We run a fleet of unmanned aircraft and ground vehicles and do our own repairs. We need a sealed rotary servo actuator with a brushless motor, commanded over CAN, to move control surfaces, throttles and valves.

1. Quantity: 1,200 a year.
2. Torque: 1.47 N m continuous, bolted to a metal bracket in air of up to 40 °C, and 4.51 N m for one second at 28 V. Speed: 857 deg/s unloaded at 28 V. The supply varies from 20 to 32 V.
3. Linkages also push sideways on the tip of the output shaft with up to 100 N, at peak torque too.
4. The output turns without end. Its angle within one turn is known at power-up. Backlash at the output is 0.5 deg at most.
5. Sealed to IP67.
6. Our bays are built for the 21 mm servo series: at most 21 mm wide, 60 mm long over the mounting lugs and 95 mm high over everything but the mating cable. Mass is at most 130 g without cable.
7. Mounting: four 3.1 mm holes on 54 x 8 mm, the near pair 13.5 mm from the output axis; two 2 mm locating holes 47 mm apart, the near one 10 mm from that axis; two 3.1 mm cross holes 54 mm apart, 3.5 mm under the lug face, and a third 45 mm lower, midway.
8. Output: the standard 25-tooth, 6 mm servo serration with an M3 centre thread. Include a round horn with M2 holes on circles of 12.5 and 15 mm.
9. One straight five-pin M8 plug, pointing away from the output, for supply and CAN.
10. Our workshop must be able to open the gearing, clean and regrease it, and close it again with hand tools, without unsoldering anything.
11. The maker is a small precision shop that mills, turns and cuts gears. Its finest gear hob is module 0.3, and assembly is by hand.

## Design

**What the brief comes down to**

The worst case is 4.51 N m with 100 N across the shaft's tip. It sizes shafts, teeth and bearings. The continuous 1.47 N m sizes the heat path. Backlash of 0.5 deg sets the fits. The 21 mm width limits everything else. Heights below are measured from the top face of the lugs, and x runs from the output axis to the motor.

**1. Motor beside the output**

The hole pattern puts the output near one end, so the length is free for a motor at the other. A motor under the output shaft would add its own 18 mm to a height of 82.8 mm and pass the 95 mm limit. The motor is 17 mm across and stands 27 mm from the output. Its 17.1 mm bore leaves walls of 1.95 mm, or 1.75 mm under the side label's recess.

**2. Four spur stages, 152 : 1**

- The motor turns at 22,000 rpm. Divided by 152.4, that is 144 rpm, or 866 deg/s.
- At 12.1 mN m/A and 3.2 A, with an assumed gear efficiency of 0.77, the peak is 0.0387 x 152.4 x 0.77 = 4.54 N m.
- Three stages would need 5.3 : 1 each. Even a 10-tooth pinion of module 0.4 would then drive a last wheel of 21 mm pitch diameter, as wide as the case.
- The stages are 10:29, 10:39, 10:46 and 14:41. The first three use module 0.3, the finest hob. The last uses 0.4, because its tooth force is 4.51 / 0.0082 = 550 N. At the same face width, module 0.3 would raise the root stress by a third.
- The last face is 8 mm wide, and the others are 2.5, 3 and 5 mm.

The wheels overlap in plan. The third wheel runs 0.4 mm above the output gear and passes the output shaft's 7.6 mm body with 0.135 mm to spare.

**3. Bearings that fit between close shafts**

The last mesh presses with 550 / cos 20° = 585 N. With the forces added as if they pointed the same way, and before gear losses:

| Shaft | Worst load | Bearing | Static rating, to be confirmed |
|---|---|---|---|
| Output, lower | 346 + 57 = 403 N | 686, 6 x 13 x 5 | 440 N |
| Output, upper | 239 + 157 = 396 N | 687, 7 x 14 x 3.5 | 510 N |
| Third | 362 + 82 = 444 N | needle cup, 3 x 6.5 x 6 | 840 N |
| Second | 152 + 16 = 168 N | MR82X, 2.5 x 8 x 2.5 | 180 N |
| First | 38 + 5 = 43 N | MR52, 2 x 5 x 2.5 | 55 N |

The third shaft stands 11 mm from the output. A ball bearing for 444 N would be about as large as the 13 mm one beside it, and the two seats would overlap (6.5 + 6.5 = 13 mm). Needle cups of 6.5 mm leave 1.25 mm of metal below and 0.75 mm above. In return they need their seats closely in line.

**4. Three case sections with two joints**

Gears go in from above, motor and board from below. A cup with one cover would make the motor and board pass through the gear room, and the deck between them would become a separate piece. So the middle section carries the deck, the motor and the lower bearings. The upper one carries the lugs and the upper bearings, and the bottom one the connector.

Two 2 mm dowels set the upper case on the middle case. They engage when the cover is still 6.4 and 5.6 mm up. The third shaft reaches its cup at 5.1 mm, so the dowels guide the cover first. Dowel holes and bearing seats are cut in one set-up.

**5. Backlash**

Tooth play seen at the output is 0.14 deg from the last mesh (0.02 mm on 8.2 mm radius), 0.06 from the third, 0.03 from the second and 0.01 from the first: 0.24 deg in all. I estimate 0.26 deg more from bearing play. The seats of the three slow shafts are therefore held to JS7, and the journals of the output and third shafts to grade 5. The horn's clamp takes up the play in the serration.

**6. Keeping water out**

- Each case joint has an oval silicone cord of 0.9 mm, squeezed to 0.7 mm. Corner pads meet metal to metal and set that gap. The screws lie outside the cord and need no seals.
- The shaft's lip seal runs on a 7 mm land. Its free lip is 6.5 mm across, so it passes the 5.96 mm serration untouched when the cover goes on or off.
- An O-ring under the connector's flange is squeezed from 1 to 0.8 mm.

**7. Sensing and electronics**

A potentiometer has end stops or a dead zone, so the output carries a 4 mm magnet over a sensor on the board. The magnet stands 1.7 mm out of the steel shaft, which would otherwise shunt its field. One board of 43.8 x 16.8 mm lies under both shaft and motor. The motor's nine pins go straight into it, so no motor wiring is needed. The bridge is rated at 35 V and 8 A peak.

**8. Heat**

Rated torque takes 1.04 A, or 1.04² x 5.6 = 6.1 W in a cold winding. The can gives this to its bore through heat paste. The bridge chip presses a soft pad on a pedestal in the bottom case, above block fins. Grooves 1 mm deep add surface and leave at least 0.8 mm of wall beside the gear room.

**9. Output shaft and horn**

The shaft is stainless 420, hardened through, since its tip stands in the weather. Its 4.8 mm neck sees 16 x 4,510 / (π x 4.8³) = 208 MPa in torsion and 73 MPa in bending, together 368 MPa. Hardened 420 yields at about 1,300 MPa. The horn is 7075-T6, slit and clamped.

**Making**

- Cases: 6061-T6, milled from billet and anodised. At 1,200 a year a casting die is hard to justify, and the seats would still need milling.
- Gears and pinion shafts: 16MnCr5, turned, hobbed and hardened. Pinion shafts and wheel registers are ground afterwards, so that wheels run true.
- Output shaft: turned, serration milled, hardened, ground.
- Horn: turned, broached, milled.
- Gaskets and shaft seal: compression moulded.
- Thermal pad and labels: die-cut.
- Board: four-layer FR4, etched and reflowed.
- Bought: motor, bearings, dowels, key, magnet, connector, O-ring, screws, electronic components.

**Assembly**

1. Press the lower bearings and dowels into the middle case.
2. Bond the pinion on the motor, push the motor in from below and fit its two screws. They are unevenly spaced, so it fits one way only.
3. Lower in the output shaft, then the third, first and second gears, and grease them.
4. Lay the gasket, lower the upper case with its seal and bearings, and fit four M2 screws.
5. Screw the board in and solder the motor's pins.
6. Fit the connector in the bottom case. Lay the second gasket before plugging in the five leads, since it would have to be worked over the whole case afterwards. The leads form a coil that draws out, so the case can lie alongside meanwhile. Close with four screws.
7. Fit labels and horn, then the centre screw and the clamp screw.

For regreasing, the horn and the four upper screws come off and the cover lifts. The electronics stay closed.

**Check against the brief**

- Continuous torque: to be tested. I estimate the board at 34 K over ambient, or 74 °C in 40 °C air, against its cut-off at 80 °C. This and the winding's own heat, cut off at 130 °C, must be worked out for a hot winding's 8 W.
- Peak torque: to be tested. The motor has under 1 % in hand, so worse gears would need more than its 3.2 A peak, and thus a stronger motor. With gear losses the second shaft's lower bearing sees about 175 to 183 N against 180 N, so a higher-rated one must replace it unless its maker confirms more. The plug is rated 3 A and carries 3.2 A for that second, which its maker must confirm. Tooth stresses are still to be calculated.
- Peak torque on a low supply: not promised. A winding at 100 °C needs about 23.5 V for 3.2 A, even at standstill.
- Speed: to be tested. The motor's 22,000 rpm gives 866 deg/s, which leaves only 1 % for the drag of gears and seal. If they take more, the motor needs a faster winding.
- Side load of 100 N: to be tested. On the ratings above, still to be confirmed, the lower output bearing has 37 N left.
- Endless turning and absolute angle: met. Nothing stops the gears, and the magnet's field turns once per turn.
- Backlash: to be tested on every unit. The sum is 0.50 deg with no margin. I expect about 0.42 on average, and an occasional unit that needs another output gear.
- IP67: to be tested on every unit.
- Height: met, 82.8 of 95 mm.
- Length: not yet assured. It is drawn at 60 mm, but the general tolerance allows 60.3 mm, so the upper case needs a minus tolerance only.
- Width: drawn at 21 mm at every horn angle, but the cases and the horn may come out at 21.2 mm until they are toleranced likewise. The clamp screw is an M2 x 6 with the 3.5 mm pan head of the case screws: its end turns on a radius of 9.7 mm and its head on 10.2 mm, inside the horn's edge at 10.5 mm, and 2.7 mm of it sits in the thread. The end of an M2 x 8 would turn on 10.66 mm and pass the limit by 0.16 mm. A knurled socket head can be 3.98 mm across and would turn on up to 10.6 mm.
- Mass: missed. The pieces add up to about 145 g by estimate, 64 g of it in the cases. Magnesium cases, at 1.8 instead of 2.7 g/cm³, would save 64 / 3 = 21 g and bring it to about 124 g, but they corrode more easily, conduct heat less well and give more under load, so corrosion, heat, backlash and the mass itself would have to be proved afresh. Their chips can catch fire, and water makes that worse, so only a shop equipped for magnesium may mill them. Do you want them developed, or can your aircraft carry 145 g?
- Mounting, serration, horn holes and plug: met, with 3.1 mm holes on 54 x 8 mm from 13.5 mm, locating holes at x = -10 and 37 mm, cross holes 3.5 and 48.5 mm down, 25 teeth on 6 mm with M3, M2 on 12.5 and 15 mm, and a straight M8. Five-pin M8 plugs are commonly rated 30 V, though, and the supply reaches 32 V, so the maker must confirm that.
- Regreasing with hand tools: met, by six screws and no soldered joint. Changing the motor does mean unsoldering nine pins.
- Hob limit: met, no module is under 0.3.
- CAN commands: to be tested. The controller's software isn't shown yet.
- Quantity: not shown. The maker must add up the hours for 1,200 a year.

The model below still has aluminium cases. I won't release it for manufacture until you have answered the question on mass, the length and width are toleranced, the heat and tooth stresses are calculated, the makers have confirmed the plug and the bearings, and a sample with cases of the chosen metal has passed the tests above.

design.py (build123d, millimetres) builds the pieces and their assembly, and ends with product, the parts list, where each made piece names the folder of its shop programs. Its other words: bodies: what moves as one, the first standing still; joins: how the copies of a body hold; joints: a tree, each at 0 in the pose drawn; couples: gears, screws, belts and cables; cables: drawn only; order: each copy with the way it comes from, and how far; show: about six seconds of the product at work; stands: false if it is held, hung or bolted down; mounted: what a wall, door or bench holds; carries: the load of its use; yearly: how many are made in a year; spec: the ratings, loads, sizes and flows of such a product; drives: what moves each axis; tools: tool points with their payload; tolerances: datums, sizes and fits that matter, by piece. Part 1 of 2:

FILE: design.py
"""Sealed brushless servo actuator, 21 mm wide, 28 V, CAN bus, with a straight M8 connector."""
from math import acos, asin, atan2, copysign, cos, degrees, dist, pi, radians, sin, sqrt, tan
from typing import NamedTuple

from build123d import *


# x runs from the output axis to the motor. Heights (_Z) are measured from the top face of the lugs.
DATUM = 66  # lug face above the connector's tip


def polar(radius, angle, centre=(0, 0)):
    return centre[0] + radius * cos(radians(angle)), centre[1] + radius * sin(radians(angle))


def bearing_of(a, b):
    """Direction from a to b, in degrees."""
    return degrees(atan2(b[1] - a[1], b[0] - a[0]))


def meeting(a, from_a, b, from_b, side):
    """The point at given distances from a and b, left (1) or right (-1) of the line between them."""
    base = dist(a, b)
    return polar(from_a, bearing_of(a, b) + side * degrees(acos((from_a**2 + base**2 - from_b**2) / (2 * from_a * base))), a)


# ---------------------------------------------------------------- case
LENGTH, WIDTH, CORNER_R = 48, 21, 2.3
HALF = WIDTH / 2
MOTOR_X = LENGTH - WIDTH
MID_X = MOTOR_X / 2
ROOF_Z, UPPER_Z, BOTTOM_Z, BELLY_Z = 6, -11, -34, -45
GAP = 0.7  # gasket gap, set by the four corner pads of each cover
MIDDLE_TOP_Z, MIDDLE_END_Z = UPPER_Z - GAP, BOTTOM_Z + GAP
PAD_LENGTH, PAD_INSET, PAD_R = 6.3, 0.3, 10.4  # the pads stay bare, and bond the three sections
REBATE_R, SPIGOT_PLAY, SPIGOT_H, REBATE_H = 9.35, 0.03, 1.7, 1.2  # oval spigots locate the covers
ROOM_R = 8.6
DECK_Z, SKIRT_Z = MIDDLE_TOP_Z + SPIGOT_H, MIDDLE_END_Z - SPIGOT_H
GASKET_CORD, REBATE_EDGE = 0.9, 0.15  # squeezed 22 %; the rebate's lead-in leaves it its land

SCREW_Y, SCREW_HOLE, POCKET_R, POCKET_DEPTH = 8.3, 2.15, 2.4, 1.5
CORNERS = [(x, y) for x in (-SCREW_Y, MOTOR_X + SCREW_Y) for y in (-SCREW_Y, SCREW_Y)]
CASE_THREAD, CASE_DRILL = 5, 6.5  # depths of the M2 holes
PAN_D, PAN_H, LONG_SCREW, SHORT_SCREW = 3.5, 1.3, 14, 10

# Mounting faces of the 21 mm series: 4 x 3.1 on 54 x 8, three cross holes, two locating holes 47 apart.
LUG_SPAN, LUG_W, LUG_T, LUG_EDGE, LUG_FILLET, EDGE_BREAK = 60, 15, 7, 0.3, 1.3, 0.2
MOUNT_D, MOUNT_PITCH, MOUNT_ACROSS, HEAD_ROOM_D = 3.1, 54, 8, 6.8
MOUNT_XS = (MID_X - MOUNT_PITCH / 2, MID_X + MOUNT_PITCH / 2)
MOUNTS = [(x, y) for x in MOUNT_XS for y in (-MOUNT_ACROSS / 2, MOUNT_ACROSS / 2)]
CROSS_Z = -LUG_T / 2
LOCATOR_D, LOCATOR_DEPTH, LOCATOR_PITCH = 2, 2.5, 47  # 2 +0.05/0, so they are reamed
LOCATORS = [(MID_X - LOCATOR_PITCH / 2, 0), (MID_X + LOCATOR_PITCH / 2, 0)]
FOOT_L, FOOT_Z, FOOT_HOLE_Z, FOOT_BEVEL = 7, -51.5, CROSS_Z - 45, 0.7

ROOF_END, ROOF_CORNER, NOSE_R, ROOF_BEVEL = 27.5, 3, 8, 1.5

# Cooling grooves, swept by a disc cutter: (from x, to x, lower edge), by side.
GROOVE_W, GROOVE_DEPTH, GROOVE_CUTTER = 2, 1, 20
GROOVE_RUNOUT = sqrt(GROOVE_DEPTH * (GROOVE_CUTTER - GROOVE_DEPTH))
GROOVE_OFFSET = HALF - GROOVE_DEPTH + GROOVE_CUTTER / 2
ROW_1, ROW_2, ROW_3 = 0.2, -3.5, -7.2
UPPER_GROOVES = {
    -1: [(11.5, 22.5, ROW_1), (-4.5, 8.5, ROW_2), (11.5, 31.5, ROW_2), (-7.5, 8.5, ROW_3), (11.5, 34.5, ROW_3)],
    1: [(0.5, 15.5, ROW_1), (-4.5, 15.5, ROW_2), (18.5, 31.5, ROW_2), (-7.5, 15.5, ROW_3), (18.5, 34.5, ROW_3)],
}
RIB_PITCH, RIB_COUNT, RIB_FIRST_Z, RIB_FROM, RIB_TO, END_GROOVE_L = 3.5, 5, -15.7, -7.5, 23, 15
RIB_ZS = [RIB_FIRST_Z - i * RIB_PITCH for i in range(RIB_COUNT)]
MIDDLE_GROOVES = {side: [(RIB_FROM, RIB_TO, z) for z in RIB_ZS] for side in (-1, 1)}
BOTTOM_GROOVES = {side: [(RIB_FROM, 34.5, -38), (RIB_FROM, 17.5, -42)] for side in (-1, 1)}

# Block fins under the motor.
FIN_ROOT_Z, BELLY_END, BELLY_CORNER, BELLY_BEVEL = -39.5, 21, 1, 0.8
FIN_L, FIN_W, FIN_GAP = 2.8, 2, 2.4
FIN_ROWS = [BELLY_END + FIN_GAP + i * (FIN_L + FIN_GAP) for i in range(3)]

# Connector boss.
BOSS_D, BOSS_Z = 15, -56
BOSS_RIB_R, BOSS_RIB_W, BOSS_RIB_Z = 8.3, 12.6, -52.5
WEB_R = 1.7  # a web fills the slit between boss and bottom lug
PLUG_HOLE, PLUG_SEAT_Z, PLUG_POCKET, PLUG_POCKET_R = 8.1, -53.8, (12.4, 11.1), 4
RING_BORE, RING_CORD, RING_SEAT_D, RING_SEAT_DEPTH = 8, 1, 10.4, 0.8

# Blank label films; the two black ones lie in recesses.
FILM, LABEL_R, LABEL_PLAY = 0.2, 1.2, 0.2
ROOF_LABEL, ROOF_LABEL_X = (10.6, 16), 18.2
SIDE_LABEL, SIDE_LABEL_X, SIDE_LABEL_Z = (10.4, 18.2), 29.6, -22.1
SERIAL_LABEL, SERIAL_LABEL_Z = (10, 7), -28.5

# Rooms inside the cases.
HALL_R, HALL_LENGTH, HALL_CORNER, HALL_Z = 8.7, 42.6, 7.5, -2
LOFT_R, LOFT_Z = 6.25, -1
PIER_R, PIER_FILLET, PIER_Z = 3, 3, UPPER_Z + REBATE_H  # the upper case stays solid round the short dowel
WELL_Z, WELL_END, WELL_LOBE_R = -21, 14, 3.6
BAY_Z, TRAY_Z, SUMP_Z, SUMP_END, SUMP_CORNER = -28, -37.5, -43.5, 19, 3


class Dowel(NamedTuple):
    at: tuple
    length: float
    foot_z: float
    mouth_z: float  # where its hole in the upper case opens

    @property
    def hole_end_z(self):
        return self.foot_z + self.length + DOWEL_ROOM


# Two dowels line up the bearing seats of the upper and middle cases, and lead the cover before any gear shaft meets its bearing
DOWELS = LONG_DOWEL, SHORT_DOWEL = Dowel((17.3, -6.3), 20, -16.4, HALL_Z), Dowel((32, 3.7), 10, -13.4, PIER_Z)
DOWEL_D, DOWEL_ROOM, DOWEL_SINK_ANGLE = 2, 0.4, 118
DOWEL_PRESS, DOWEL_HOLE = 0.008, 2.02  # ISO 2338 m6: pressed into the middle case, a slip fit in the upper; all four holes are reamed


# ---------------------------------------------------------------- gearing
class Gear(NamedTuple):
    module: float
    teeth: int
    shift: float
    backlash: float
    pressure: float = 20

    @property
    def tip(self):
        return self.module * (self.teeth + 2 + 2 * self.shift)

    @property
    def root(self):
        return self.module * (self.teeth - 2.5 + 2 * self.shift)


def stage(module, pinion, wheel, shift, backlash):
    return Gear(module, pinion, shift, 0), Gear(module, wheel, -shift, backlash)


def centres(pinion, wheel):
    return pinion.module * (pinion.teeth + wheel.teeth) / 2


# Four spur stages, 152 : 1 in all
# The wheels give all the backlash: 0.24 degrees at the output, and 0.5 at most with the play of the bearings
MOTOR_PINION, WHEEL_1 = stage(0.3, 10, 29, 0.4, 0.04)
PINION_1, WHEEL_2 = stage(0.3, 10, 39, 0.45, 0.04)  # module 0.3 is the finest hob
PINION_2, WHEEL_3 = stage(0.3, 10, 46, 0.45, 0.02)
PINION_3, OUTPUT_GEAR = stage(0.4, 14, 41, 0.4, 0.02)

# Servo output standard 25T: 6 mm, 25 teeth, flanks at 60 degrees.
SERRATION_D, SERRATION_TEETH, SERRATION_ANGLE, SERRATION_ROOT, SERRATION_PLAY, SOCKET_MINOR = 6, 25, 60, 5, 0.04, 5.3

OUTPUT_AT, MOTOR_AT = (0, 0), (MOTOR_X, 0)
SECOND_ANGLE = 17
THIRD_AT = (centres(PINION_3, OUTPUT_GEAR), 0)
SECOND_AT = polar(centres(PINION_2, WHEEL_3), SECOND_ANGLE, THIRD_AT)
FIRST_AT = meeting(SECOND_AT, centres(PINION_1, WHEEL_2), MOTOR_AT, centres(MOTOR_PINION, WHEEL_1), -1)


def meshed(pinion, pinion_at, wheel, wheel_at, wheel_turn):
    """The angle at which a pinion's teeth stand in the gaps of its wheel."""
    way = bearing_of(wheel_at, pinion_at)
    return (way + 180 + (180 + (way - wheel_turn) * wheel.teeth) / pinion.teeth) % (360 / pinion.teeth)


THIRD_TURN = meshed(PINION_3, THIRD_AT, OUTPUT_GEAR, OUTPUT_AT, 0)
SECOND_TURN = meshed(PINION_2, SECOND_AT, WHEEL_3, THIRD_AT, THIRD_TURN)
FIRST_TURN = meshed(PINION_1, FIRST_AT, WHEEL_2, SECOND_AT, SECOND_TURN)
MOTOR_TURN = meshed(MOTOR_PINION, MOTOR_AT, WHEEL_1, FIRST_AT, FIRST_TURN)


class Bearing(NamedTuple):
    code: str
    bore: float
    outside: float
    width: float
    relief: float = 0  # the seat's shoulder bears on the outer ring only
    press: float = 0.008  # the middle of M7 in the case
    closed_end: float = 0
    slip: float = 0.004  # g5 on the shaft, so that the cover lifts off

    @property
    def seat(self):
        return self.outside - self.press

    @property
    def journal(self):
        return self.bore - self.slip


# Static ratings, against the worst load at 4.51 N m with 100 N across the tip.
FIRST_BEARING = Bearing("MR52ZZ", 2, 5, 2.5, 4)  # 55 N against 45
SECOND_BEARING = Bearing("MR82X", 2.5, 8, 2.5, 6.8)  # 180 N against 175
THIRD_BEARING = Bearing("BK0306", 3, 6.5, 6, press=0.02, closed_end=0.8, slip=0)  # a needle cup, R7 in aluminium: 840 N against 460, which no ball bearing of this size bears
LOWER_BEARING = Bearing("686ZZ", 6, 13, 5, 11)  # 440 N against 400
UPPER_BEARING = Bearing("687", 7, 14, 3.5)  # 510 N against 400
LEAD_IN, END_PLAY, RELIEF_DEPTH = 0.3, 0.1, 0.3
NEEDLE_PLAY = 0.015  # the needles' play in the pressed cup
# The seal runs on the upper journal. Its free lip, 6.5 across, clears the serration
SEAL_D, SEAL_H, SEAL_TOP_Z, SHAFT_HOLE = 11, 3.3, 5, 6.3
SEAL_PRESS, LIP_GRIP, LIP_Z, SEAL_BACK = 0.3, 0.5, 1.7, 1.3  # the first two on the diameter


class Cluster(NamedTuple):
    """A pinion shaft with its wheel, which sits on a length of shortened pinion teeth: a ground register centres it, a spline drives it."""
    pinion: Gear
    wheel: Gear
    bearing: Bearing
    at: tuple
    bearings_z: tuple  # the faces of its two bearings that look toward the gears
    mouth_z: float  # where the upper seat opens
    teeth_z: tuple
    wheel_z: tuple
    register: tuple  # the wheel's ground bore, and the length of ground tips in it
    spline: tuple  # the tips of the wheel's inner teeth, and of the pinion's that drive them
    collar_d: float
    blend: float = 0  # a cone from journal to collar, where the shaft's ends locate it


FIRST = Cluster(PINION_1, WHEEL_1, FIRST_BEARING, FIRST_AT, (DECK_Z, 1), HALL_Z, (-7, -1), (-9.5, -7), (3, 1.1), (2.6, 2.9), 2.45)
SECOND = Cluster(PINION_2, WHEEL_2, SECOND_BEARING, SECOND_AT, (DECK_Z, LOFT_Z), LOFT_Z, (-9.7, -4.3), (-4.3, -1.3), (3, 1.4), (2.6, 2.9), 2.9)
THIRD = Cluster(PINION_3, WHEEL_3, THIRD_BEARING, THIRD_AT, (WELL_Z, LOFT_Z), HALL_Z, (-18.3, -9.6), (-9.6, -4.6), (5.5, 3.1), (5, 5.4), 4.3, 1)
CLUSTERS = (FIRST, SECOND, THIRD)
PRESS, SPLINE_PLAY = 0.02, 0.02  # interference on the ground diameters; play on the splines' flanks
SPLINE_ROOM, REGISTER_RAMP = 0.06, 0.2  # over the splines' tips, on the diameter; the lead-in of a register
TIP_CHAMFER, STUB_CHAMFER = 0.3, 0.2  # lead-ins of shaft ends and of the gears' bores

# The last mesh is 1.4 pinion diameters wide and lies near the middle of the pinion's span, so that its whole face bears
GEAR_Z, GEAR_W, GEAR_RECESS_D, GEAR_RECESS_DEPTH, GEAR_RECESS_R, GEAR_BORE = -18, 8, 12.4, 1.5, 0.6, 6.8
KEY_W, KEY_L, KEY_SINK, KEYWAY_DEPTH = 2, 6, 1.2, 1  # parallel key DIN 6885 A
HUB_TOP_Z = GEAR_Z + GEAR_W - GEAR_RECESS_DEPTH
KEY_Z = (GEAR_Z + HUB_TOP_Z) / 2
SHAFT_END_Z, SHAFT_TAIL_D, SHAFT_BODY_D, SHAFT_TIP_Z, TAIL_HOLE = -28.3, 5.8, 7.6, 12.9, 7
NECK_Z, NECK_D, NECK_R, SERRATION_Z, SERRATION_LEAD = 5, 4.8, 0.5, 6.3, 0.4
LIP_RAMP_D, LIP_RAMP_L = 5.9, 1  # the seal's lip climbs this cone onto its land
TIP_THREAD, TIP_DRILL = 4.9, 6.5  # 4.5 of full thread
MAGNET_D, MAGNET_H, MAGNET_SINK, GLUE_GAP = 4, 3, 1.3, 0.1  # it stands well out of the steel, which would shunt its field

MOTOR_D, MOTOR_L, MOTOR_Z, MOTOR_PLAY = 17, 18, -13.5, 0.1
ROTOR_D, ROTOR_Z = 8, (-15, -4)
PILOT_D, PILOT_H, MOTOR_SHAFT_D = 5, 1.3, 1.5
MOTOR_SCREW_R, MOTOR_SCREW_HOLE, MOTOR_THREAD = 5.5, 1.7, 3.2
MOTOR_SCREWS = [polar(MOTOR_SCREW_R, a) for a in (105, 305)]  # uneven, so that the motor goes in one way only
MOTOR_PINION_Z, MOTOR_PINION_W = -10.5, 4
SHAFT_FLAT, BOND_PLAY = 0.15, 0.03  # the pinion is bonded on a flatted shaft
PIN_CIRCLE_R, PIN_L, PHASE_PIN_D, SENSOR_PIN_D, PIN_PLAY = 6.5, 2.5, 0.8, 0.4, 0.3
PHASE_PINS = [polar(PIN_CIRCLE_R, a) for a in (-24, 0, 24)]
SENSOR_PINS = [polar(PIN_CIRCLE_R, 53 + 13 * i) for i in range(6)]  # the winding's thermistor, supply, ground, three Hall sensors

# ---------------------------------------------------------------- horn
HORN_D, HORN_T, HORN_TOP_Z, HUB_D, HUB_H = 21, 4.5, 13.8, 9, 2.1
HORN_WEB, HORN_HOLE, HORN_PILOT, HORN_EDGE = HORN_TOP_Z - SHAFT_TIP_Z, 3.2, 5.2, 0.2
CHIP_ROOM_D, CHIP_ROOM_H, SOCKET_MOUTH_D = 6.2, 0.8, 6.2  # room for the broach's chips, and the socket's lead-in
SLIT_Y, SLIT_W, NOTCH_X, NOTCH_Y, CLAMP_X, CLAMP_HOLE = 1, 0.8, 5.9, -1.9, 7.9, 2.2
CLAMP_SCREW, KNURL_PITCH, KNURL_DEPTH = 6, 0.45, 0.08  # a longer clamp screw would turn outside the horn's edge
INDEX_ANGLE, INDEX_D, INNER_CIRCLE, OUTER_CIRCLE, HORN_PIN_D = 171, 1.2, 12.5, 15, 2
HORN_TAPS = [polar(INNER_CIRCLE / 2, INDEX_ANGLE + a) for a in (-135, -45, 0, 45, 135)]
HORN_TAPS += [polar(OUTER_CIRCLE / 2, INDEX_ANGLE + 45 * (i - 2.5)) for i in range(6)]
HORN_PINS = [polar(INNER_CIRCLE / 2, INDEX_ANGLE + a) for a in (-90, 90)]

# ---------------------------------------------------------------- electrics
BOARD_R, BOARD_T, BOARD_TOP_Z = 8.4, 1, -32
BOARD_Z = BOARD_TOP_Z - BOARD_T
BOARD_SCREWS, BOARD_HOLE = [(-6.1, 0), (16.5, -6.1), (16.5, 6.1)], 1.8
POST_R, POST_FILLET, POST_THREAD, POST_DRILL = 1.8, 1.7, 3.8, 5
BRIDGE_AT, BRIDGE = (25, 0), (7, 5, 0.9)
HEAT_PAD_T, HEAT_PAD_SQUEEZE, PEDESTAL_R = 1, 0.2, 0.5
PEDESTAL_Z = BOARD_Z - BRIDGE[2] - HEAT_PAD_T + HEAT_PAD_SQUEEZE
CAP_D, CAP_L, CAP_DROP, CAP_AT, CAP_PITCH, CAP_LEAD, CAP_BEND = 6.3, 11, 4.6, (10.5, 6), 2.5, 0.5, 1.5
CAP_LEADS = [(CAP_AT[0] + s * CAP_PITCH / 2, CAP_AT[1]) for s in (-1, 1)]
SOCKET_AT, SOCKET, SOCKET_WALL, SOCKET_PITCH = (-0.4, 0), (4.5, 7.8, 1.5), 0.5, 1.2
WIRE_D, WIRE_BEND, FOLD_X = 0.7, 2.5, 3.8  # AWG 28
COIL_R, COIL_Z, COIL_PITCH, COIL_TURNS, BUNDLE_R = 3.5, -42.7, 1.9, 2, 0.6  # the leads' slack

# Panel plug M8 x 1, five pins, IEC 61076-2-104; heights from its tip.
M8_D, M8_PITCH, M8_CORE_D, M8_BORE, M8_MOUTH_D, M8_MOUTH_DEPTH, M8_RIM = 8, 1, 6.9, 6.2, 5.2, 6, 0.5
M8_FLANGE_AF, M8_FLANGE_D, M8_FLANGE_H, M8_BACK_H, M8_CUP_H = 11, 12.1, 2, 2, 2.5
M8_PIN_D, M8_PIN_TIP, M8_PIN_R = 0.8, 1.5, 1.7
M8_PINS = [polar(M8_PIN_R, 144 - 72 * i) for i in range(5)]
M8_SEAT = DATUM + PLUG_SEAT_Z
M8_BACK = M8_SEAT + M8_FLANGE_H + M8_BACK_H
NUT_AF, NUT_H = 10, 3
NUT_Z = DATUM + BOSS_Z - NUT_H

ON_FLOOR = (Align.CENTER, Align.CENTER, Align.MIN)
HANGING = (Align.CENTER, Align.CENTER, Align.MAX)
TAP_DRILL = {1.6: 1.25, 2: 1.6, 3: 2.5}


# ================================================================ sketches
def level(z):
    return Plane.XY.offset(z)


def outline(inset=0):
    with BuildSketch() as s:
        with Locations((MID_X, 0)):
            RectangleRounded(LENGTH - 2 * inset, WIDTH - 2 * inset, CORNER_R - inset)
    return s.sketch


def oval(radius):
    """Round about the output and the motor axes, straight between them."""
    with BuildSketch() as s:
        with Locations((MID_X, 0)):
            SlotCenterToCenter(MOTOR_X, 2 * radius)
    return s.sketch


def corner_pads():
    with BuildSketch() as s:
        add(outline(PAD_INSET))
        add(oval(PAD_R), mode=Mode.SUBTRACT)
        with Locations((MID_X, 0)):
            Rectangle(LENGTH - 2 * PAD_LENGTH, WIDTH, mode=Mode.SUBTRACT)
            Rectangle(LENGTH, WIDTH - 2 * PAD_LENGTH, mode=Mode.SUBTRACT)
    return s.sketch


def lug_outline():
    """The case with both lugs, blended into its round corners."""
    corner = (LENGTH / 2 - CORNER_R, HALF - CORNER_R)
    blend_y = LUG_W / 2 + LUG_FILLET
    blend = (corner[0] + sqrt((CORNER_R + LUG_FILLET) ** 2 - (blend_y - corner[1]) ** 2), blend_y)
    tangent = polar(CORNER_R, bearing_of(corner, blend), corner)
    with BuildSketch() as s:
        with BuildLine(Plane.XY.shift_origin((MID_X, 0, 0))):
            Polyline((LUG_SPAN / 2, 0), (LUG_SPAN / 2, LUG_W / 2 - LUG_EDGE), (LUG_SPAN / 2 - LUG_EDGE, LUG_W / 2), (blend[0], LUG_W / 2))
            RadiusArc((blend[0], LUG_W / 2), tangent, LUG_FILLET)
            RadiusArc(tangent, (corner[0], HALF), -CORNER_R)
            Polyline((corner[0], HALF), (0, HALF), (0, 0), (LUG_SPAN / 2, 0))
        make_face()
        mirror(about=Plane.XZ)
        mirror(about=Plane.YZ.offset(MID_X))
    return s.sketch


def roof_outline():
    shoulder = HALF - NOSE_R * sqrt(2)
    with BuildSketch() as s:
        with BuildLine():
            ThreePointArc(polar(NOSE_R, 135), (-NOSE_R, 0), polar(NOSE_R, 225))
            Polyline(polar(NOSE_R, 225), (shoulder, -HALF), (ROOF_END - ROOF_CORNER, -HALF), (ROOF_END, ROOF_CORNER - HALF),
                     (ROOF_END, HALF - ROOF_CORNER), (ROOF_END - ROOF_CORNER, HALF), (shoulder, HALF), polar(NOSE_R, 135))
        make_face()
    return s.sketch


def screw_pockets(corners, clear_from):
    """Pockets for the pan heads, open to the side, and to the end outside clear_from."""
    run = 2 * POCKET_R
    with BuildSketch() as s:
        for x, y in corners:
            out_x, out_y = (1 if x > MID_X else -1), (1 if y > 0 else -1)
            with Locations((x, y + out_y * run / 2)):
                SlotCenterToCenter(run, 2 * POCKET_R, rotation=90)
            with Locations((x + out_x * run / 2, out_y * (clear_from + run))):
                Rectangle(run, 2 * run)
    return s.sketch


def hall_outline():
    """The gear room of the upper case, less the pier that takes the short dowel."""
    with BuildSketch() as s:
        with Locations((MID_X, 0)):
            RectangleRounded(HALL_LENGTH, 2 * HALL_R, HALL_CORNER)
        with Locations([tuple(v - PIER_R for v in SHORT_DOWEL.at)]):
            RectangleRounded(WIDTH, WIDTH, PIER_R, align=(Align.MIN, Align.MIN), mode=Mode.SUBTRACT)
        offset(amount=-PIER_FILLET)
        offset(amount=PIER_FILLET)
    return s.sketch


def well_outline():
    """The room in the middle case for the output gear and its pinion; it ends short of the long dowel and the second bearing."""
    with BuildSketch() as s:
        Circle(ROOM_R)
        with Locations((WELL_END, 0)):
            RectangleRounded(WELL_END + WELL_LOBE_R, 2 * ROOM_R, WELL_LOBE_R, align=(Align.MAX, Align.CENTER))
        with Locations(THIRD_AT):
            Circle(WELL_LOBE_R)
    return s.sketch


def rounded_room(end):
    """The output end of the oval room, as far as x = end."""
    with BuildSketch() as s:
        with BuildLine():
            ThreePointArc((0, ROOM_R), (-ROOM_R, 0), (0, -ROOM_R))
            Polyline((0, -ROOM_R), (end, -ROOM_R), (end, ROOM_R), (0, ROOM_R))
        make_face()
        fillet(s.vertices().group_by(Axis.X)[-1], SUMP_CORNER)
    return s.sketch


def bay_outline():
    """The room over the board, less the three posts that carry it, which blend into the wall."""
    inner, reach = ROOM_R - POST_FILLET, POST_R + POST_FILLET
    with BuildSketch() as s:
        add(oval(ROOM_R))
        for x, y in BOARD_SCREWS:
            if x < 0:
                blends = [meeting(OUTPUT_AT, inner, (x, y), reach, side) for side in (-1, 1)]
                beyond = [(2 * u, 2 * v) for u, v in blends]
            else:
                blends = [(x + side * sqrt(reach**2 - (inner - abs(y)) ** 2), copysign(inner, y)) for side in (-1, 1)]
                beyond = [(u, 2 * v) for u, v in blends]
            with BuildSketch(mode=Mode.PRIVATE) as post:
                with BuildLine():
                    Polyline((x, y), blends[0], *beyond, blends[1], close=True)
                make_face()
                with Locations(*blends):
                    Circle(POST_FILLET, mode=Mode.SUBTRACT)
                with Locations((x, y)):
                    Circle(POST_R)
            add(post.sketch, mode=Mode.SUBTRACT)
    return s.sketch


def fin_slots():
    """What is cut away under the motor, leaving rows of five, five and three block fins."""
    pitch, end = FIN_W + FIN_GAP, MOTOR_X + HALF
    with BuildSketch() as s:
        Polygon((BELLY_END, BELLY_CORNER - HALF), (BELLY_END - 2 * BELLY_CORNER, -HALF - BELLY_CORNER), (end + 1, -HALF - BELLY_CORNER),
                (end + 1, HALF + BELLY_CORNER), (BELLY_END - 2 * BELLY_CORNER, HALF + BELLY_CORNER), (BELLY_END, HALF - BELLY_CORNER), align=None)
        for x, length in zip(FIN_ROWS, (FIN_L, FIN_L, end - FIN_ROWS[2])):
            with Locations((x + length / 2, 0)), GridLocations(0, pitch, 1, 3):
                Rectangle(length, FIN_W, mode=Mode.SUBTRACT)
        edge_fin = HALF - (2 * pitch - FIN_W / 2)
        for x in FIN_ROWS[:2]:
            with Locations((x + FIN_L / 2, 0)), GridLocations(0, WIDTH - edge_fin, 1, 2):
                Rectangle(FIN_L, edge_fin, mode=Mode.SUBTRACT)
    return s.sketch


def boss_rib():
    with BuildSketch() as s:
        Circle(BOSS_RIB_R)
        Rectangle(BOSS_RIB_R, BOSS_RIB_W, align=(Align.MAX, Align.CENTER), mode=Mode.INTERSECT)
    return s.sketch


def foot_outline():
    """The bottom lug and its web to the boss."""
    face = MID_X - FOOT_L / 2
    waist = (face - WEB_R, sqrt((BOSS_D / 2 + WEB_R) ** 2 - (face - WEB_R) ** 2))
    with BuildSketch() as s:
        Polygon((0, 0), (waist[0], -waist[1]), (face, -waist[1]), (face, waist[1]), waist, align=None)
        with Locations(waist, (waist[0], -waist[1])):
            Circle(WEB_R, mode=Mode.SUBTRACT)
        with Locations((MID_X, 0)):
            Rectangle(FOOT_L, LUG_W)
    return s.sketch


def pedestal_outline():
    with BuildSketch() as s:
        with Locations(BRIDGE_AT):
            RectangleRounded(*BRIDGE[:2], PEDESTAL_R)
    return s.sketch


def plug_pocket():
    with BuildSketch() as s:
        RectangleRounded(*PLUG_POCKET, PLUG_POCKET_R)
    return s.sketch


def flatted(play=0):
    """The section of the motor shaft's end."""
    with BuildSketch() as s:
        Circle((MOTOR_SHAFT_D - play) / 2)
        with Locations(((MOTOR_SHAFT_D - play) / 2 - SHAFT_FLAT, 0)):
            Rectangle(MOTOR_SHAFT_D, MOTOR_SHAFT_D, align=(Align.MIN, Align.CENTER), mode=Mode.SUBTRACT)
    return s.sketch


def half_tooth(gear, radius):
    """Half the angle that a tooth spans at a radius, in degrees."""
    pressure, pitch_r = radians(gear.pressure), gear.module * gear.teeth / 2
    thick = gear.module * (pi / 2 + 2 * gear.shift * tan(pressure)) - gear.backlash
    roll = acos(min(1, pitch_r * cos(pressure) / radius))
    return degrees(thick / (2 * pitch_r) + tan(pressure) - pressure - tan(roll) + roll)


def toothed(gear, tip=None):
    """Involute teeth, the first on +x; each flank is an arc through three points of the involute."""
    low, high = gear.root / 2, (tip or gear.tip) / 2
    start = max(low, gear.module * gear.teeth / 2 * cos(radians(gear.pressure)))
    flank = [(r, half_tooth(gear, r)) for r in (start, (start + high) / 2, high)]
    left, right = ([polar(r, side * a) for r, a in flank] for side in (1, -1))
    with BuildSketch() as tooth:
        with BuildLine():
            Polyline(left[0], OUTPUT_AT, right[0])
            ThreePointArc(*right)
            ThreePointArc(right[2], (high, 0), left[2])
            ThreePointArc(*left[::-1])
        make_face()
        Circle(low / 2, mode=Mode.SUBTRACT)
    with BuildSketch() as s:
        Circle(low)
        with PolarLocations(0, gear.teeth):
            add(tooth.sketch)
    return s.sketch


def around(flank, teeth):
    """Corners of a toothed outline, from the (radius, angle) corners of one flank."""
    tooth = [(r, -a) for r, a in flank] + flank[::-1]
    return [polar(r, a + 360 * i / teeth) for i in range(teeth) for r, a in tooth]


def serration(major, minor, apex):
    """Corners of the 25T outline: vee grooves, the first on +x, with their points on the diameter apex."""
    slope = SERRATION_ANGLE / 2
    flank = [(size / 2, slope - degrees(asin(apex / size * sin(radians(slope))))) for size in (major, minor)]
    corners = around(flank, SERRATION_TEETH)
    return [p for p, before in zip(corners, corners[-1:] + corners) if dist(p, before) > 1e-6]


def horn_socket():
    return serration(SERRATION_D + SERRATION_PLAY, SOCKET_MINOR, SERRATION_ROOT + 2 * SERRATION_PLAY)


def wheel_bore(cluster):
    """Corners of the broached spline that takes the pinion's shortened teeth."""
    low, high, gaps = cluster.spline[0] / 2, (cluster.spline[1] + SPLINE_ROOM) / 2, cluster.pinion._replace(backlash=-SPLINE_PLAY)
    return around([(r, half_tooth(gaps, r)) for r in (low, (low + high) / 2, high)], gaps.teeth)


def wheel_pilot(cluster):
    return cluster.spline[0] - 0.1


def wheel_register(cluster):
    """(diameter, z) corners of a wheel's counterbore, from its upper face down to the spline."""
    d, width, s = cluster.register[0], cluster.wheel_z[1] - cluster.wheel_z[0], STUB_CHAMFER
    floor = width - cluster.register[1] - REGISTER_RAMP
    return [(d + 2 * s, width), (d, width - s), (d, floor), (wheel_pilot(cluster), floor - (d - wheel_pilot(cluster)) / 2)]


# ================================================================ features
def bore(points, d, z0, z1):
    """A plain hole between two heights, at each point."""
    return [Solid.make_cylinder(d / 2, abs(z1 - z0), Plane((x, y, min(z0, z1)))) for x, y in points]


def lead_in(point, d, z, way, size=LEAD_IN, angle=90):
    """The chamfer at the mouth of a hole that runs from z the given way (1 up, -1 down)."""
    return [Solid.make_cone(d / 2 + size, d / 2, size / tan(radians(angle / 2)), Plane((*point, z), z_dir=(0, 0, way)))]


def seat(point, bearing, mouth, z, way):
    """A seat for a bearing whose near face lies at z, with its lead-in, its shoulder and a relief for the inner ring."""
    floor = z + way * bearing.width
    relief = bore([point], bearing.relief, floor, floor + way * RELIEF_DEPTH) if bearing.relief else []
    return bore([point], bearing.seat, mouth, floor) + relief + lead_in(point, bearing.seat, mouth, way)


def rebate(z, way):
    """The recess of a cover for the middle case's spigot, with its lead-in."""
    with BuildPart() as p:
        extrude(level(z + way * REBATE_EDGE) * oval(REBATE_R + REBATE_EDGE), amount=2 * REBATE_EDGE, dir=(0, 0, -way))
        chamfer(p.edges().group_by(Axis.Z)[-1 if way > 0 else 0], REBATE_EDGE)
        extrude(level(z) * oval(REBATE_R), amount=REBATE_H, dir=(0, 0, way))
    return p.part


def tapped(points, d, z, way, thread, drill):
    """Blind tapped holes, the thread at its major diameter."""
    return bore(points, d, z, z + way * thread) + bore(points, TAP_DRILL[d], z + way * thread, z + way * drill)


def grooves(sides):
    with BuildPart() as p:
        for side, rows in sides.items():
            for x0, x1, z in rows:
                with BuildSketch(level(z)), Locations(((x0 + x1) / 2, side * GROOVE_OFFSET)):
                    SlotCenterToCenter(x1 - x0 - 2 * GROOVE_RUNOUT, GROOVE_CUTTER)
                extrude(amount=GROOVE_W)
    return p.part


def turned(profile):
    """A half section from (diameter, z) corners, to revolve about z."""
    with BuildSketch(Plane.XZ) as s:
        with BuildLine():
            Polyline(*[(d / 2, z) for d, z in profile], close=True)
        make_face()
    return s.sketch


def slab(sketch, z0, z1, mode=Mode.ADD):
    """Extrudes a sketch between two heights in the part that is being built."""
    return extrude(level(z0) * sketch, amount=z1 - z0, dir=(0, 0, 1), mode=mode)


# ================================================================ cases
def make_upper_case():
    with BuildPart() as p:
        slab(lug_outline(), -LUG_T, 0)
        chamfer(p.edges().group_by(Axis.Z)[-1], EDGE_BREAK)
        slab(outline(), UPPER_Z, 0)
        slab(roof_outline(), 0, ROOF_Z)
        chamfer(p.edges().group_by(Axis.Z)[-1], ROOF_BEVEL)
        slab(corner_pads(), MIDDLE_TOP_Z, UPPER_Z)
        add(grooves(UPPER_GROOVES), mode=Mode.SUBTRACT)
        with BuildSketch(level(ROOF_Z)), Locations((ROOF_LABEL_X, 0)):
            RectangleRounded(*ROOF_LABEL, LABEL_R)
        extrude(amount=-FILM, mode=Mode.SUBTRACT)

        # Mounting holes, with room for the heads of the cross screws
        add(bore(MOUNTS, MOUNT_D, -LUG_T, 0) + bore(LOCATORS, LOCATOR_D, -LOCATOR_DEPTH, 0), mode=Mode.SUBTRACT)
        chamfer(p.edges(Select.LAST).group_by(Axis.Z)[-1], EDGE_BREAK)
        with BuildSketch(Plane.XZ), Locations(*[(x, CROSS_Z) for x in MOUNT_XS]):
            Circle(MOUNT_D / 2)
        extrude(amount=HALF, both=True, mode=Mode.SUBTRACT)
        chamfer([edge for edge in p.edges(Select.LAST).filter_by(GeomType.CIRCLE) if abs(abs(edge.arc_center.Y) - LUG_W / 2) < 1e-6], EDGE_BREAK)
        for side in (-1, 1):
            with BuildSketch(Plane.XZ.offset(side * LUG_W / 2)), Locations(*[(x, CROSS_Z) for x in MOUNT_XS]):
                Circle(HEAD_ROOM_D / 2)
            extrude(amount=side * HALF, mode=Mode.SUBTRACT)

        # Corner screws
        slab(screw_pockets(CORNERS, LUG_W / 2), -POCKET_DEPTH, 0, Mode.SUBTRACT)
        add(bore(CORNERS, SCREW_HOLE, MIDDLE_TOP_Z, 0), mode=Mode.SUBTRACT)

        # Gear room, dowel holes, bearing seats and the seal's seat
        add(rebate(UPPER_Z, 1), mode=Mode.SUBTRACT)
        slab(hall_outline(), UPPER_Z, HALL_Z, Mode.SUBTRACT)
        add(bore([SECOND_AT], 2 * LOFT_R, HALL_Z, LOFT_Z), mode=Mode.SUBTRACT)
        for pin in DOWELS:
            add(bore([pin.at], DOWEL_HOLE, pin.mouth_z, pin.hole_end_z) + lead_in(pin.at, DOWEL_HOLE, pin.mouth_z, 1, angle=DOWEL_SINK_ANGLE), mode=Mode.SUBTRACT)
        for c in CLUSTERS:
            add(seat(c.at, c.bearing, c.mouth_z, c.bearings_z[1], 1), mode=Mode.SUBTRACT)
        add(seat(OUTPUT_AT, UPPER_BEARING, HALL_Z, HALL_Z, 1), mode=Mode.SUBTRACT)
        add(bore([OUTPUT_AT], SEAL_D, HALL_Z, SEAL_TOP_Z) + lead_in(OUTPUT_AT, SEAL_D, HALL_Z + UPPER_BEARING.width, 1), mode=Mode.SUBTRACT)
        add(bore([OUTPUT_AT], SHAFT_HOLE, SEAL_TOP_Z, ROOF_Z), mode=Mode.SUBTRACT)
    return p.part


def motor_lead_in():
    """The chamfer where the motor's bore leaves the bay; on the far side the bay's wall leads the motor."""
    with BuildPart() as p:
        add(lead_in(MOTOR_AT, MOTOR_D + MOTOR_PLAY, BAY_Z, 1))
        slab(oval(ROOM_R), BAY_Z, MOTOR_Z, Mode.INTERSECT)
    return p.part


def make_middle_case():
    motor_screws = [(MOTOR_X + x, y) for x, y in MOTOR_SCREWS]
    with BuildPart() as p:
        slab(oval(REBATE_R - SPIGOT_PLAY), SKIRT_Z, DECK_Z)
        chamfer(p.edges().group_by(Axis.Z)[0] + p.edges().group_by(Axis.Z)[-1], LEAD_IN)
        slab(outline(), MIDDLE_END_Z, MIDDLE_TOP_Z)
        add(grooves(MIDDLE_GROOVES), mode=Mode.SUBTRACT)
        for z in RIB_ZS:
            with BuildSketch(level(z)), Locations((-GROOVE_OFFSET, 0)):
                SlotCenterToCenter(END_GROOVE_L - 2 * GROOVE_RUNOUT, GROOVE_CUTTER, rotation=90)
            extrude(amount=GROOVE_W, mode=Mode.SUBTRACT)
        with BuildSketch(Plane.XZ.offset(HALF)), Locations((SIDE_LABEL_X, SIDE_LABEL_Z)):
            RectangleRounded(*SIDE_LABEL, LABEL_R)
        extrude(amount=-FILM, mode=Mode.SUBTRACT)
        add(tapped(CORNERS, 2, MIDDLE_TOP_Z, -1, CASE_THREAD, CASE_DRILL), mode=Mode.SUBTRACT)
        add(tapped(CORNERS, 2, MIDDLE_END_Z, 1, CASE_THREAD, CASE_DRILL), mode=Mode.SUBTRACT)

        # From above: the well of the output gear, the four lower bearing seats and the dowels' holes
        slab(well_outline(), WELL_Z, DECK_Z, Mode.SUBTRACT)
        for c in CLUSTERS:
            add(seat(c.at, c.bearing, c.bearings_z[0], c.bearings_z[0], -1), mode=Mode.SUBTRACT)
        add(seat(OUTPUT_AT, LOWER_BEARING, WELL_Z, WELL_Z, -1), mode=Mode.SUBTRACT)
        add(bore([OUTPUT_AT], TAIL_HOLE, BAY_Z, WELL_Z), mode=Mode.SUBTRACT)
        for pin in DOWELS:
            add(bore([pin.at], DOWEL_D, min(pin.foot_z, MOTOR_Z), DECK_Z) + lead_in(pin.at, DOWEL_D, DECK_Z, -1, EDGE_BREAK), mode=Mode.SUBTRACT)
        add(bore([MOTOR_AT], PILOT_D, MOTOR_Z, DECK_Z) + bore(motor_screws, MOTOR_SCREW_HOLE, MOTOR_Z, DECK_Z), mode=Mode.SUBTRACT)

        # From below: the board's bay and the motor's bore
        slab(oval(ROOM_R), SKIRT_Z, BOARD_TOP_Z, Mode.SUBTRACT)
        slab(bay_outline(), BOARD_TOP_Z, BAY_Z, Mode.SUBTRACT)
        add(bore([MOTOR_AT], MOTOR_D + MOTOR_PLAY, BAY_Z, MOTOR_Z) + lead_in(MOTOR_AT, PILOT_D, MOTOR_Z, 1), mode=Mode.SUBTRACT)
        add(motor_lead_in(), mode=Mode.SUBTRACT)
        add(tapped(BOARD_SCREWS, 1.6, BOARD_TOP_Z, 1, POST_THREAD, POST_DRILL), mode=Mode.SUBTRACT)
    return p.part


def make_bottom_case():
    with BuildPart() as p:
        slab(outline(), BELLY_Z, BOTTOM_Z)
        chamfer(p.edges().group_by(Axis.Z)[0], BELLY_BEVEL)
        slab(fin_slots(), BELLY_Z, FIN_ROOT_Z, Mode.SUBTRACT)
        slab(screw_pockets(CORNERS[:2], SCREW_Y - POCKET_R), BELLY_Z, BELLY_Z + POCKET_DEPTH, Mode.SUBTRACT)
        slab(corner_pads(), BOTTOM_Z, MIDDLE_END_Z)
        add(grooves(BOTTOM_GROOVES), mode=Mode.SUBTRACT)
        add(bore(CORNERS, SCREW_HOLE, BELLY_Z, MIDDLE_END_Z), mode=Mode.SUBTRACT)

        # Connector boss and bottom lug
        add(bore([OUTPUT_AT], BOSS_D, BOSS_Z, BELLY_Z))
        slab(boss_rib(), BOSS_RIB_Z, BELLY_Z)
        slab(foot_outline(), FOOT_Z, BELLY_Z)
        chamfer(p.edges().filter_by_position(Axis.Z, FOOT_Z - 0.1, FOOT_Z + 0.1).filter_by(GeomType.LINE).filter_by_position(Axis.X, MID_X - 1, MOTOR_X), FOOT_BEVEL)
        with BuildSketch(Plane.XZ), Locations((MID_X, FOOT_HOLE_Z)):
            Circle(MOUNT_D / 2)
        extrude(amount=HALF, both=True, mode=Mode.SUBTRACT)

        # Inside: a pedestal under the bridge, a sump for the capacitor, the connector's seat
        add(rebate(BOTTOM_Z, -1), mode=Mode.SUBTRACT)
        slab(oval(ROOM_R), TRAY_Z, BOTTOM_Z, Mode.SUBTRACT)
        slab(pedestal_outline(), TRAY_Z, PEDESTAL_Z)
        slab(rounded_room(SUMP_END), SUMP_Z, TRAY_Z, Mode.SUBTRACT)
        slab(plug_pocket(), PLUG_SEAT_Z, SUMP_Z, Mode.SUBTRACT)
        add(bore([OUTPUT_AT], RING_SEAT_D, PLUG_SEAT_Z - RING_SEAT_DEPTH, PLUG_SEAT_Z), mode=Mode.SUBTRACT)
        add(bore([OUTPUT_AT], PLUG_HOLE, BOSS_Z, PLUG_SEAT_Z), mode=Mode.SUBTRACT)
    return p.part


def make_case_gasket():
    """An oval of round cord, drawn at its free size about its middle plane."""
    radius = REBATE_R - SPIGOT_PLAY + GASKET_CORD / 2
    with BuildPart() as p:
        with BuildSketch(Plane.YZ.offset(MID_X)), Locations((radius, 0)):
            Circle(GASKET_CORD / 2)
        sweep(path=oval(radius).wire())
    return p.part


def make_shaft_seal():
    """Drawn at its free size. Its lip points up, toward the water; the roof and the bearing shut it in."""
    shaft, outside = UPPER_BEARING.bore, SEAL_D + SEAL_PRESS
    with BuildPart() as p:
        revolve(turned([(shaft + 0.8, 0), (outside, 0), (outside, SEAL_H - LEAD_IN), (outside - 2 * LEAD_IN, SEAL_H), (shaft + 2.4, SEAL_H), (shaft + 2.4, SEAL_BACK),
                        (shaft + 1.6, SEAL_BACK), (shaft + 0.7, LIP_Z + 0.5), (shaft + 0.1, LIP_Z + 0.5), (shaft - LIP_GRIP, LIP_Z)]), Axis.Z)
    return p.part


def make_label(size):
    with BuildPart() as p:
        with BuildSketch():
            RectangleRounded(*size, LABEL_R)
        extrude(amount=FILM)
    return p.part


ROOF_FILM = tuple(v - LABEL_PLAY for v in ROOF_LABEL)
SIDE_FILM = tuple(v - LABEL_PLAY for v in SIDE_LABEL)


def make_roof_label():
    return make_label(ROOF_FILM)


def make_side_label():
    return make_label(SIDE_FILM)


def make_serial_label():
    return make_label(SERIAL_LABEL)


def make_thermal_pad():
    with BuildPart() as p:
        with BuildSketch():
            RectangleRounded(*BRIDGE[:2], PEDESTAL_R)
        extrude(amount=HEAT_PAD_T)
    return p.part


# ================================================================ gears
def pinion_profile(c):
    """(diameter, z) corners of a pinion shaft, from its lower end to its upper."""
    journal, e = c.bearing.journal, TIP_CHAMFER
    floor, shoulder, length = c.bearings_z[0], c.bearings_z[1] - END_PLAY, c.bearing.width - c.bearing.closed_end
    low, high = floor - length, shoulder + length
    (w0, w1), (t0, t1) = c.wheel_z, c.teeth_z
    seat_d, seat_l, spline_d = c.register[0] + PRESS, c.register[1], c.spline[1]
    nose = (spline_d - c.collar_d) / 2
    if w0 < t0:
        teeth = [(c.collar_d, w0), (spline_d, w0 + nose), (spline_d, w1 - seat_l - REGISTER_RAMP), (seat_d, w1 - seat_l), (seat_d, w1),
                 (c.pinion.tip, t0), (c.pinion.tip, t1), (c.collar_d, t1)]
    else:
        teeth = [(c.collar_d, t0), (c.pinion.tip, t0), (c.pinion.tip, t1),
                 (seat_d, w0), (seat_d, w0 + seat_l), (spline_d, w0 + seat_l + REGISTER_RAMP), (spline_d, w1 - nose), (c.collar_d, w1)]
    corners = [(journal - 2 * e, low), (journal, low + e), (journal, floor), (c.collar_d, floor + c.blend), *teeth,
               (c.collar_d, shoulder - c.blend), (journal, shoulder), (journal, high - e), (journal - 2 * e, high)]
    return [corner for corner, onward in zip(corners, corners[1:] + corners[:1]) if dist(corner, onward) > 1e-6]


def make_pinion_shaft(c):
    profile = pinion_profile(c)
    with BuildPart() as p:
        revolve(turned([(0, profile[0][1]), *profile, (0, profile[-1][1])]), Axis.Z)
        with BuildSketch(level(profile[0][1])):
            Circle(c.pinion.tip)
            add(toothed(c.pinion, tip=c.pinion.tip + 0.02), mode=Mode.SUBTRACT)
        extrude(amount=profile[-1][1] - profile[0][1], mode=Mode.SUBTRACT)
    return p.part


def make_wheel(c):
    """Its register opens upward, toward the pinion's working teeth."""
    register = wheel_register(c)
    with BuildPart() as p:
        with BuildSketch():
            add(toothed(c.wheel))
            Polygon(*wheel_bore(c), align=None, mode=Mode.SUBTRACT)
        extrude(amount=register[0][1])
        revolve(turned([(0, register[0][1]), *register, (0, register[-1][1])]), Axis.Z, mode=Mode.SUBTRACT)
    return p.part


def make_first_pinion():
    return make_pinion_shaft(FIRST)


def make_second_pinion():
    return make_pinion_shaft(SECOND)


def make_third_pinion():
    return make_pinion_shaft(THIRD)


def make_first_wheel():
    return make_wheel(FIRST)


def make_second_wheel():
    return make_wheel(SECOND)


def make_third_wheel():
    return make_wheel(THIRD)


def make_motor_pinion():
    with BuildPart() as p:
        with BuildSketch():
            add(toothed(MOTOR_PINION))
            add(flatted(), mode=Mode.SUBTRACT)
        extrude(amount=MOTOR_PINION_W)
    return p.part


def make_output_gear():
    with BuildPart() as p:
        extrude(toothed(OUTPUT_GEAR), amount=GEAR_W, dir=(0, 0, 1))
        add(bore([OUTPUT_AT], GEAR_RECESS_D, GEAR_W - GEAR_RECESS_DEPTH, GEAR_W), mode=Mode.SUBTRACT)
        fillet(p.edges().filter_by_position(Axis.Z, GEAR_W - GEAR_RECESS_DEPTH - 0.1, GEAR_W - GEAR_RECESS_DEPTH + 0.1), GEAR_RECESS_R)
        add(bore([OUTPUT_AT], GEAR_BORE, 0, GEAR_W) + lead_in(OUTPUT_AT, GEAR_BORE, GEAR_W - GEAR_RECESS_DEPTH, -1, STUB_CHAMFER), mode=Mode.SUBTRACT)
        with BuildSketch():
            Rectangle(GEAR_BORE / 2 + KEYWAY_DEPTH, KEY_W, align=(Align.MIN, Align.CENTER))
        extrude(amount=GEAR_W, mode=Mode.SUBTRACT)
    return p.part


def shaft_profile():
    """(diameter, z) corners of the output shaft, from the magnet's end to the tip."""
    lower, upper, seat_d, e = LOWER_BEARING.journal, UPPER_BEARING.journal, GEAR_BORE + PRESS, TIP_CHAMFER
    journal_z, shoulder, crest = WELL_Z - LOWER_BEARING.width, HALL_Z - END_PLAY, SERRATION_D - SERRATION_PLAY
    return [(SHAFT_TAIL_D - 2 * e, SHAFT_END_Z), (SHAFT_TAIL_D, SHAFT_END_Z + e), (SHAFT_TAIL_D, journal_z - 0.5), (lower, journal_z), (lower, WELL_Z),
            (seat_d - 0.1, WELL_Z), (seat_d, WELL_Z + 1), (seat_d, HUB_TOP_Z), (SHAFT_BODY_D, HUB_TOP_Z), (SHAFT_BODY_D, shoulder), (upper, shoulder),
            (upper, NECK_Z - LIP_RAMP_L), (LIP_RAMP_D, NECK_Z), (NECK_D, NECK_Z), (NECK_D, SERRATION_Z), (crest, SERRATION_Z),
            (crest, SHAFT_TIP_Z - SERRATION_LEAD), (crest - 2 * SERRATION_LEAD, SHAFT_TIP_Z)]

def make_output_shaft():
    with BuildPart() as p:
        revolve(turned([(0, SHAFT_END_Z), *shaft_profile(), (0, SHAFT_TIP_Z)]), Axis.Z)
        fillet([edge for edge in p.edges().filter_by(GeomType.CIRCLE) if abs(edge.radius - NECK_D / 2) < 1e-6], NECK_R)
        with BuildSketch(level(SERRATION_Z)):
            Circle(SERRATION_D)
            Polygon(*serration(SERRATION_D + 0.1, SERRATION_ROOT, SERRATION_ROOT), align=None, mode=Mode.SUBTRACT)
        extrude(amount=SHAFT_TIP_Z - SERRATION_Z, mode=Mode.SUBTRACT)
        with BuildSketch(Plane.YZ.offset(GEAR_BORE / 2 - KEY_SINK)), Locations((0, KEY_Z)):
            SlotOverall(KEY_L, KEY_W, rotation=90)
        extrude(amount=KEY_W, mode=Mode.SUBTRACT)
        add(tapped([OUTPUT_AT], 3, SHAFT_TIP_Z, -1, TIP_THREAD, TIP_DRILL), mode=Mode.SUBTRACT)
        add(bore([OUTPUT_AT], MAGNET_D + GLUE_GAP, SHAFT_END_Z, SHAFT_END_Z + MAGNET_SINK), mode=Mode.SUBTRACT)
    return p.part


def make_horn():
    """Origin in the middle of the top face. The clamp screw draws the slit shut on the serration."""
    under, end, e = -HORN_T, -HORN_T - HUB_H, HORN_EDGE
    with BuildPart() as p:
        revolve(turned([(HORN_HOLE, 0), (HORN_HOLE, -HORN_WEB), (CHIP_ROOM_D, -HORN_WEB), (CHIP_ROOM_D, -HORN_WEB - CHIP_ROOM_H),
                        (HORN_PILOT, -HORN_WEB - CHIP_ROOM_H), (HORN_PILOT, end + (SOCKET_MOUTH_D - HORN_PILOT) / 2), (SOCKET_MOUTH_D, end),
                        (HUB_D - 2 * e, end), (HUB_D, end + e), (HUB_D, under),
                        (HORN_D - 2 * e, under), (HORN_D, under + e), (HORN_D, -e), (HORN_D - 2 * e, 0)]), Axis.Z)
        with BuildSketch(level(end)):
            Polygon(*horn_socket(), align=None)
        extrude(amount=-HORN_WEB - end, mode=Mode.SUBTRACT)
        add(bore(HORN_TAPS, 2, under, 0) + bore(HORN_PINS, HORN_PIN_D, under, 0), mode=Mode.SUBTRACT)
        with BuildSketch():
            with Locations(polar(HORN_D / 2, INDEX_ANGLE)):
                Circle(INDEX_D / 2)
            with Locations((0, SLIT_Y)):
                Rectangle(HORN_D, SLIT_W, align=(Align.MIN, Align.CENTER))
            with Locations((NOTCH_X, NOTCH_Y)):
                Rectangle(HORN_D, HORN_D, align=(Align.MIN, Align.MAX))
        extrude(amount=end, mode=Mode.SUBTRACT)
        for d, way in ((CLAMP_HOLE, 1), (2, -1)):
            with BuildSketch(Plane.XZ.offset(-SLIT_Y)), Locations((CLAMP_X, under / 2)):
                Circle(d / 2)
            extrude(amount=way * HORN_D / 2, mode=Mode.SUBTRACT)
    return p.part


def make_board():
    """The bare board; its underside lies at z = 0."""
    with BuildPart() as p:
        with BuildSketch():
            add(oval(BOARD_R))
            with Locations(*BOARD_SCREWS):
                Circle(BOARD_HOLE / 2, mode=Mode.SUBTRACT)
            with Locations(*CAP_LEADS):
                Circle((CAP_LEAD + PIN_PLAY) / 2, mode=Mode.SUBTRACT)
            for pins, d in ((PHASE_PINS, PHASE_PIN_D), (SENSOR_PINS, SENSOR_PIN_D)):
                with Locations(MOTOR_AT), Locations(*pins):
                    Circle((d + PIN_PLAY) / 2, mode=Mode.SUBTRACT)
        extrude(amount=BOARD_T)
    return p.part


# ================================================================ bought parts
def make_ring(bore_d, outside, height):
    # A bearing is drawn as two plain rings, without balls and shields
    with BuildPart() as p:
        Cylinder(outside / 2, height, align=ON_FLOOR)
        Hole(bore_d / 2)
        chamfer(p.edges().filter_by(GeomType.CIRCLE), 0.1)
    return p.part


def make_inner_ring(b):
    return make_ring(b.bore, b.bore + (b.outside - b.bore) / 3, b.width)


def make_outer_ring(b):
    return make_ring(b.bore + (b.outside - b.bore) / 3 + 0.2, b.outside, b.width)


def make_needle_cup():
    """Origin in the middle of its open end. The needles and their cage are drawn as part of the cup"""
    b = THIRD_BEARING
    with BuildPart() as p:
        Cylinder(b.outside / 2, b.width, align=ON_FLOOR)
        fillet(p.edges().filter_by(GeomType.CIRCLE), LEAD_IN)
        add(bore([(0, 0)], b.bore + NEEDLE_PLAY, 0, b.width - b.closed_end) + lead_in((0, 0), b.bore + NEEDLE_PLAY, 0, 1, STUB_CHAMFER), mode=Mode.SUBTRACT)
    return p.part


def make_dowel(length):
    with BuildPart() as p:
        Cylinder((DOWEL_D + DOWEL_PRESS) / 2, length, align=ON_FLOOR)
        chamfer(p.edges().filter_by(GeomType.CIRCLE), 0.2)
    return p.part


def make_motor():
    """Can, stator and pins; origin in the middle of the mounting face."""
    with BuildPart() as p:
        Cylinder(MOTOR_D / 2, MOTOR_L, align=HANGING)
        fillet(p.edges().group_by(Axis.Z)[-1], 0.5)
        Cylinder(PILOT_D / 2 - 0.01, PILOT_H, align=ON_FLOOR)
        chamfer(p.edges().group_by(Axis.Z)[-1], LEAD_IN)
        add(bore([(0, 0)], MOTOR_SHAFT_D + 0.1, 1 - MOTOR_L, PILOT_H) + bore(MOTOR_SCREWS, 1.6, -MOTOR_THREAD, 0), mode=Mode.SUBTRACT)
        add(bore([(0, 0)], ROTOR_D + 0.6, ROTOR_Z[0] - 0.3, ROTOR_Z[1] + 0.3), mode=Mode.SUBTRACT)
        add(bore(PHASE_PINS, PHASE_PIN_D, -MOTOR_L - PIN_L, -MOTOR_L) + bore(SENSOR_PINS, SENSOR_PIN_D, -MOTOR_L - PIN_L, -MOTOR_L))
    return p.part


def make_motor_rotor():
    """Magnet drum and shaft, whose end has a flat for the pinion."""
    seat_z = MOTOR_PINION_Z - MOTOR_Z
    with BuildPart() as p:
        add(bore([(0, 0)], MOTOR_SHAFT_D - BOND_PLAY, 1.1 - MOTOR_L, seat_z))
        slab(flatted(BOND_PLAY), seat_z, seat_z + MOTOR_PINION_W)
        chamfer(p.edges().group_by(Axis.Z)[-1], 0.1)
        add(bore([(0, 0)], ROTOR_D, *ROTOR_Z))
    return p.part


def make_pan_screw(d, length, head_d, head_h):
    with BuildPart() as p:
        rim, crown = 0.6 * head_h, 0.4 * head_h
        with BuildSketch(Plane.XZ):
            with BuildLine():
                Polyline((0, head_h), (0, 0), (head_d / 2, 0), (head_d / 2, rim))
                RadiusArc((0, head_h), (head_d / 2, rim), (head_d**2 / 4 + crown**2) / (2 * crown))
            make_face()
        revolve(axis=Axis.Z)
        Cylinder(d / 2, length, align=HANGING)
        chamfer(p.edges().group_by(Axis.Z)[0], 0.12 * d)
        for turn in (0, 90):
            with BuildSketch(Plane.XZ.rotated((0, 0, turn))), Locations((0, head_h)):
                Trapezoid(1.1 * d, 0.8 * head_h, 55, rotation=180, align=(Align.CENTER, Align.MIN))
            extrude(amount=0.13 * d, both=True, mode=Mode.SUBTRACT)
    return p.part


def make_cap_screw(d, length, head_d, key):
    with BuildPart() as p:
        Cylinder(head_d / 2, d, align=ON_FLOOR)
        fillet(p.edges().group_by(Axis.Z)[-1], 0.15 * d)
        with BuildSketch(), PolarLocations(head_d / 2, round(pi * head_d / KNURL_PITCH)):
            RegularPolygon(KNURL_DEPTH, 4)
        extrude(amount=0.75 * d, mode=Mode.SUBTRACT)
        Cylinder(d / 2, length, align=HANGING)
        chamfer(p.edges().group_by(Axis.Z)[0], 0.12 * d)
        with BuildSketch(level(d)):
            RegularPolygon(key / 2, 6, major_radius=False)
        extrude(amount=-0.55 * d, mode=Mode.SUBTRACT)
    return p.part


def make_key():
    with BuildPart() as p:
        with BuildSketch(Plane.YZ):
            SlotOverall(KEY_L, KEY_W, rotation=90)
        extrude(amount=KEY_W)
    return p.part


def make_magnet():
    with BuildPart() as p:
        Cylinder(MAGNET_D / 2, MAGNET_H, align=ON_FLOOR)
        chamfer(p.edges().filter_by(GeomType.CIRCLE), 0.15)
    return p.part


def make_o_ring():
    with BuildPart() as p:
        Torus((RING_BORE + RING_CORD) / 2, RING_CORD / 2)
    return p.part
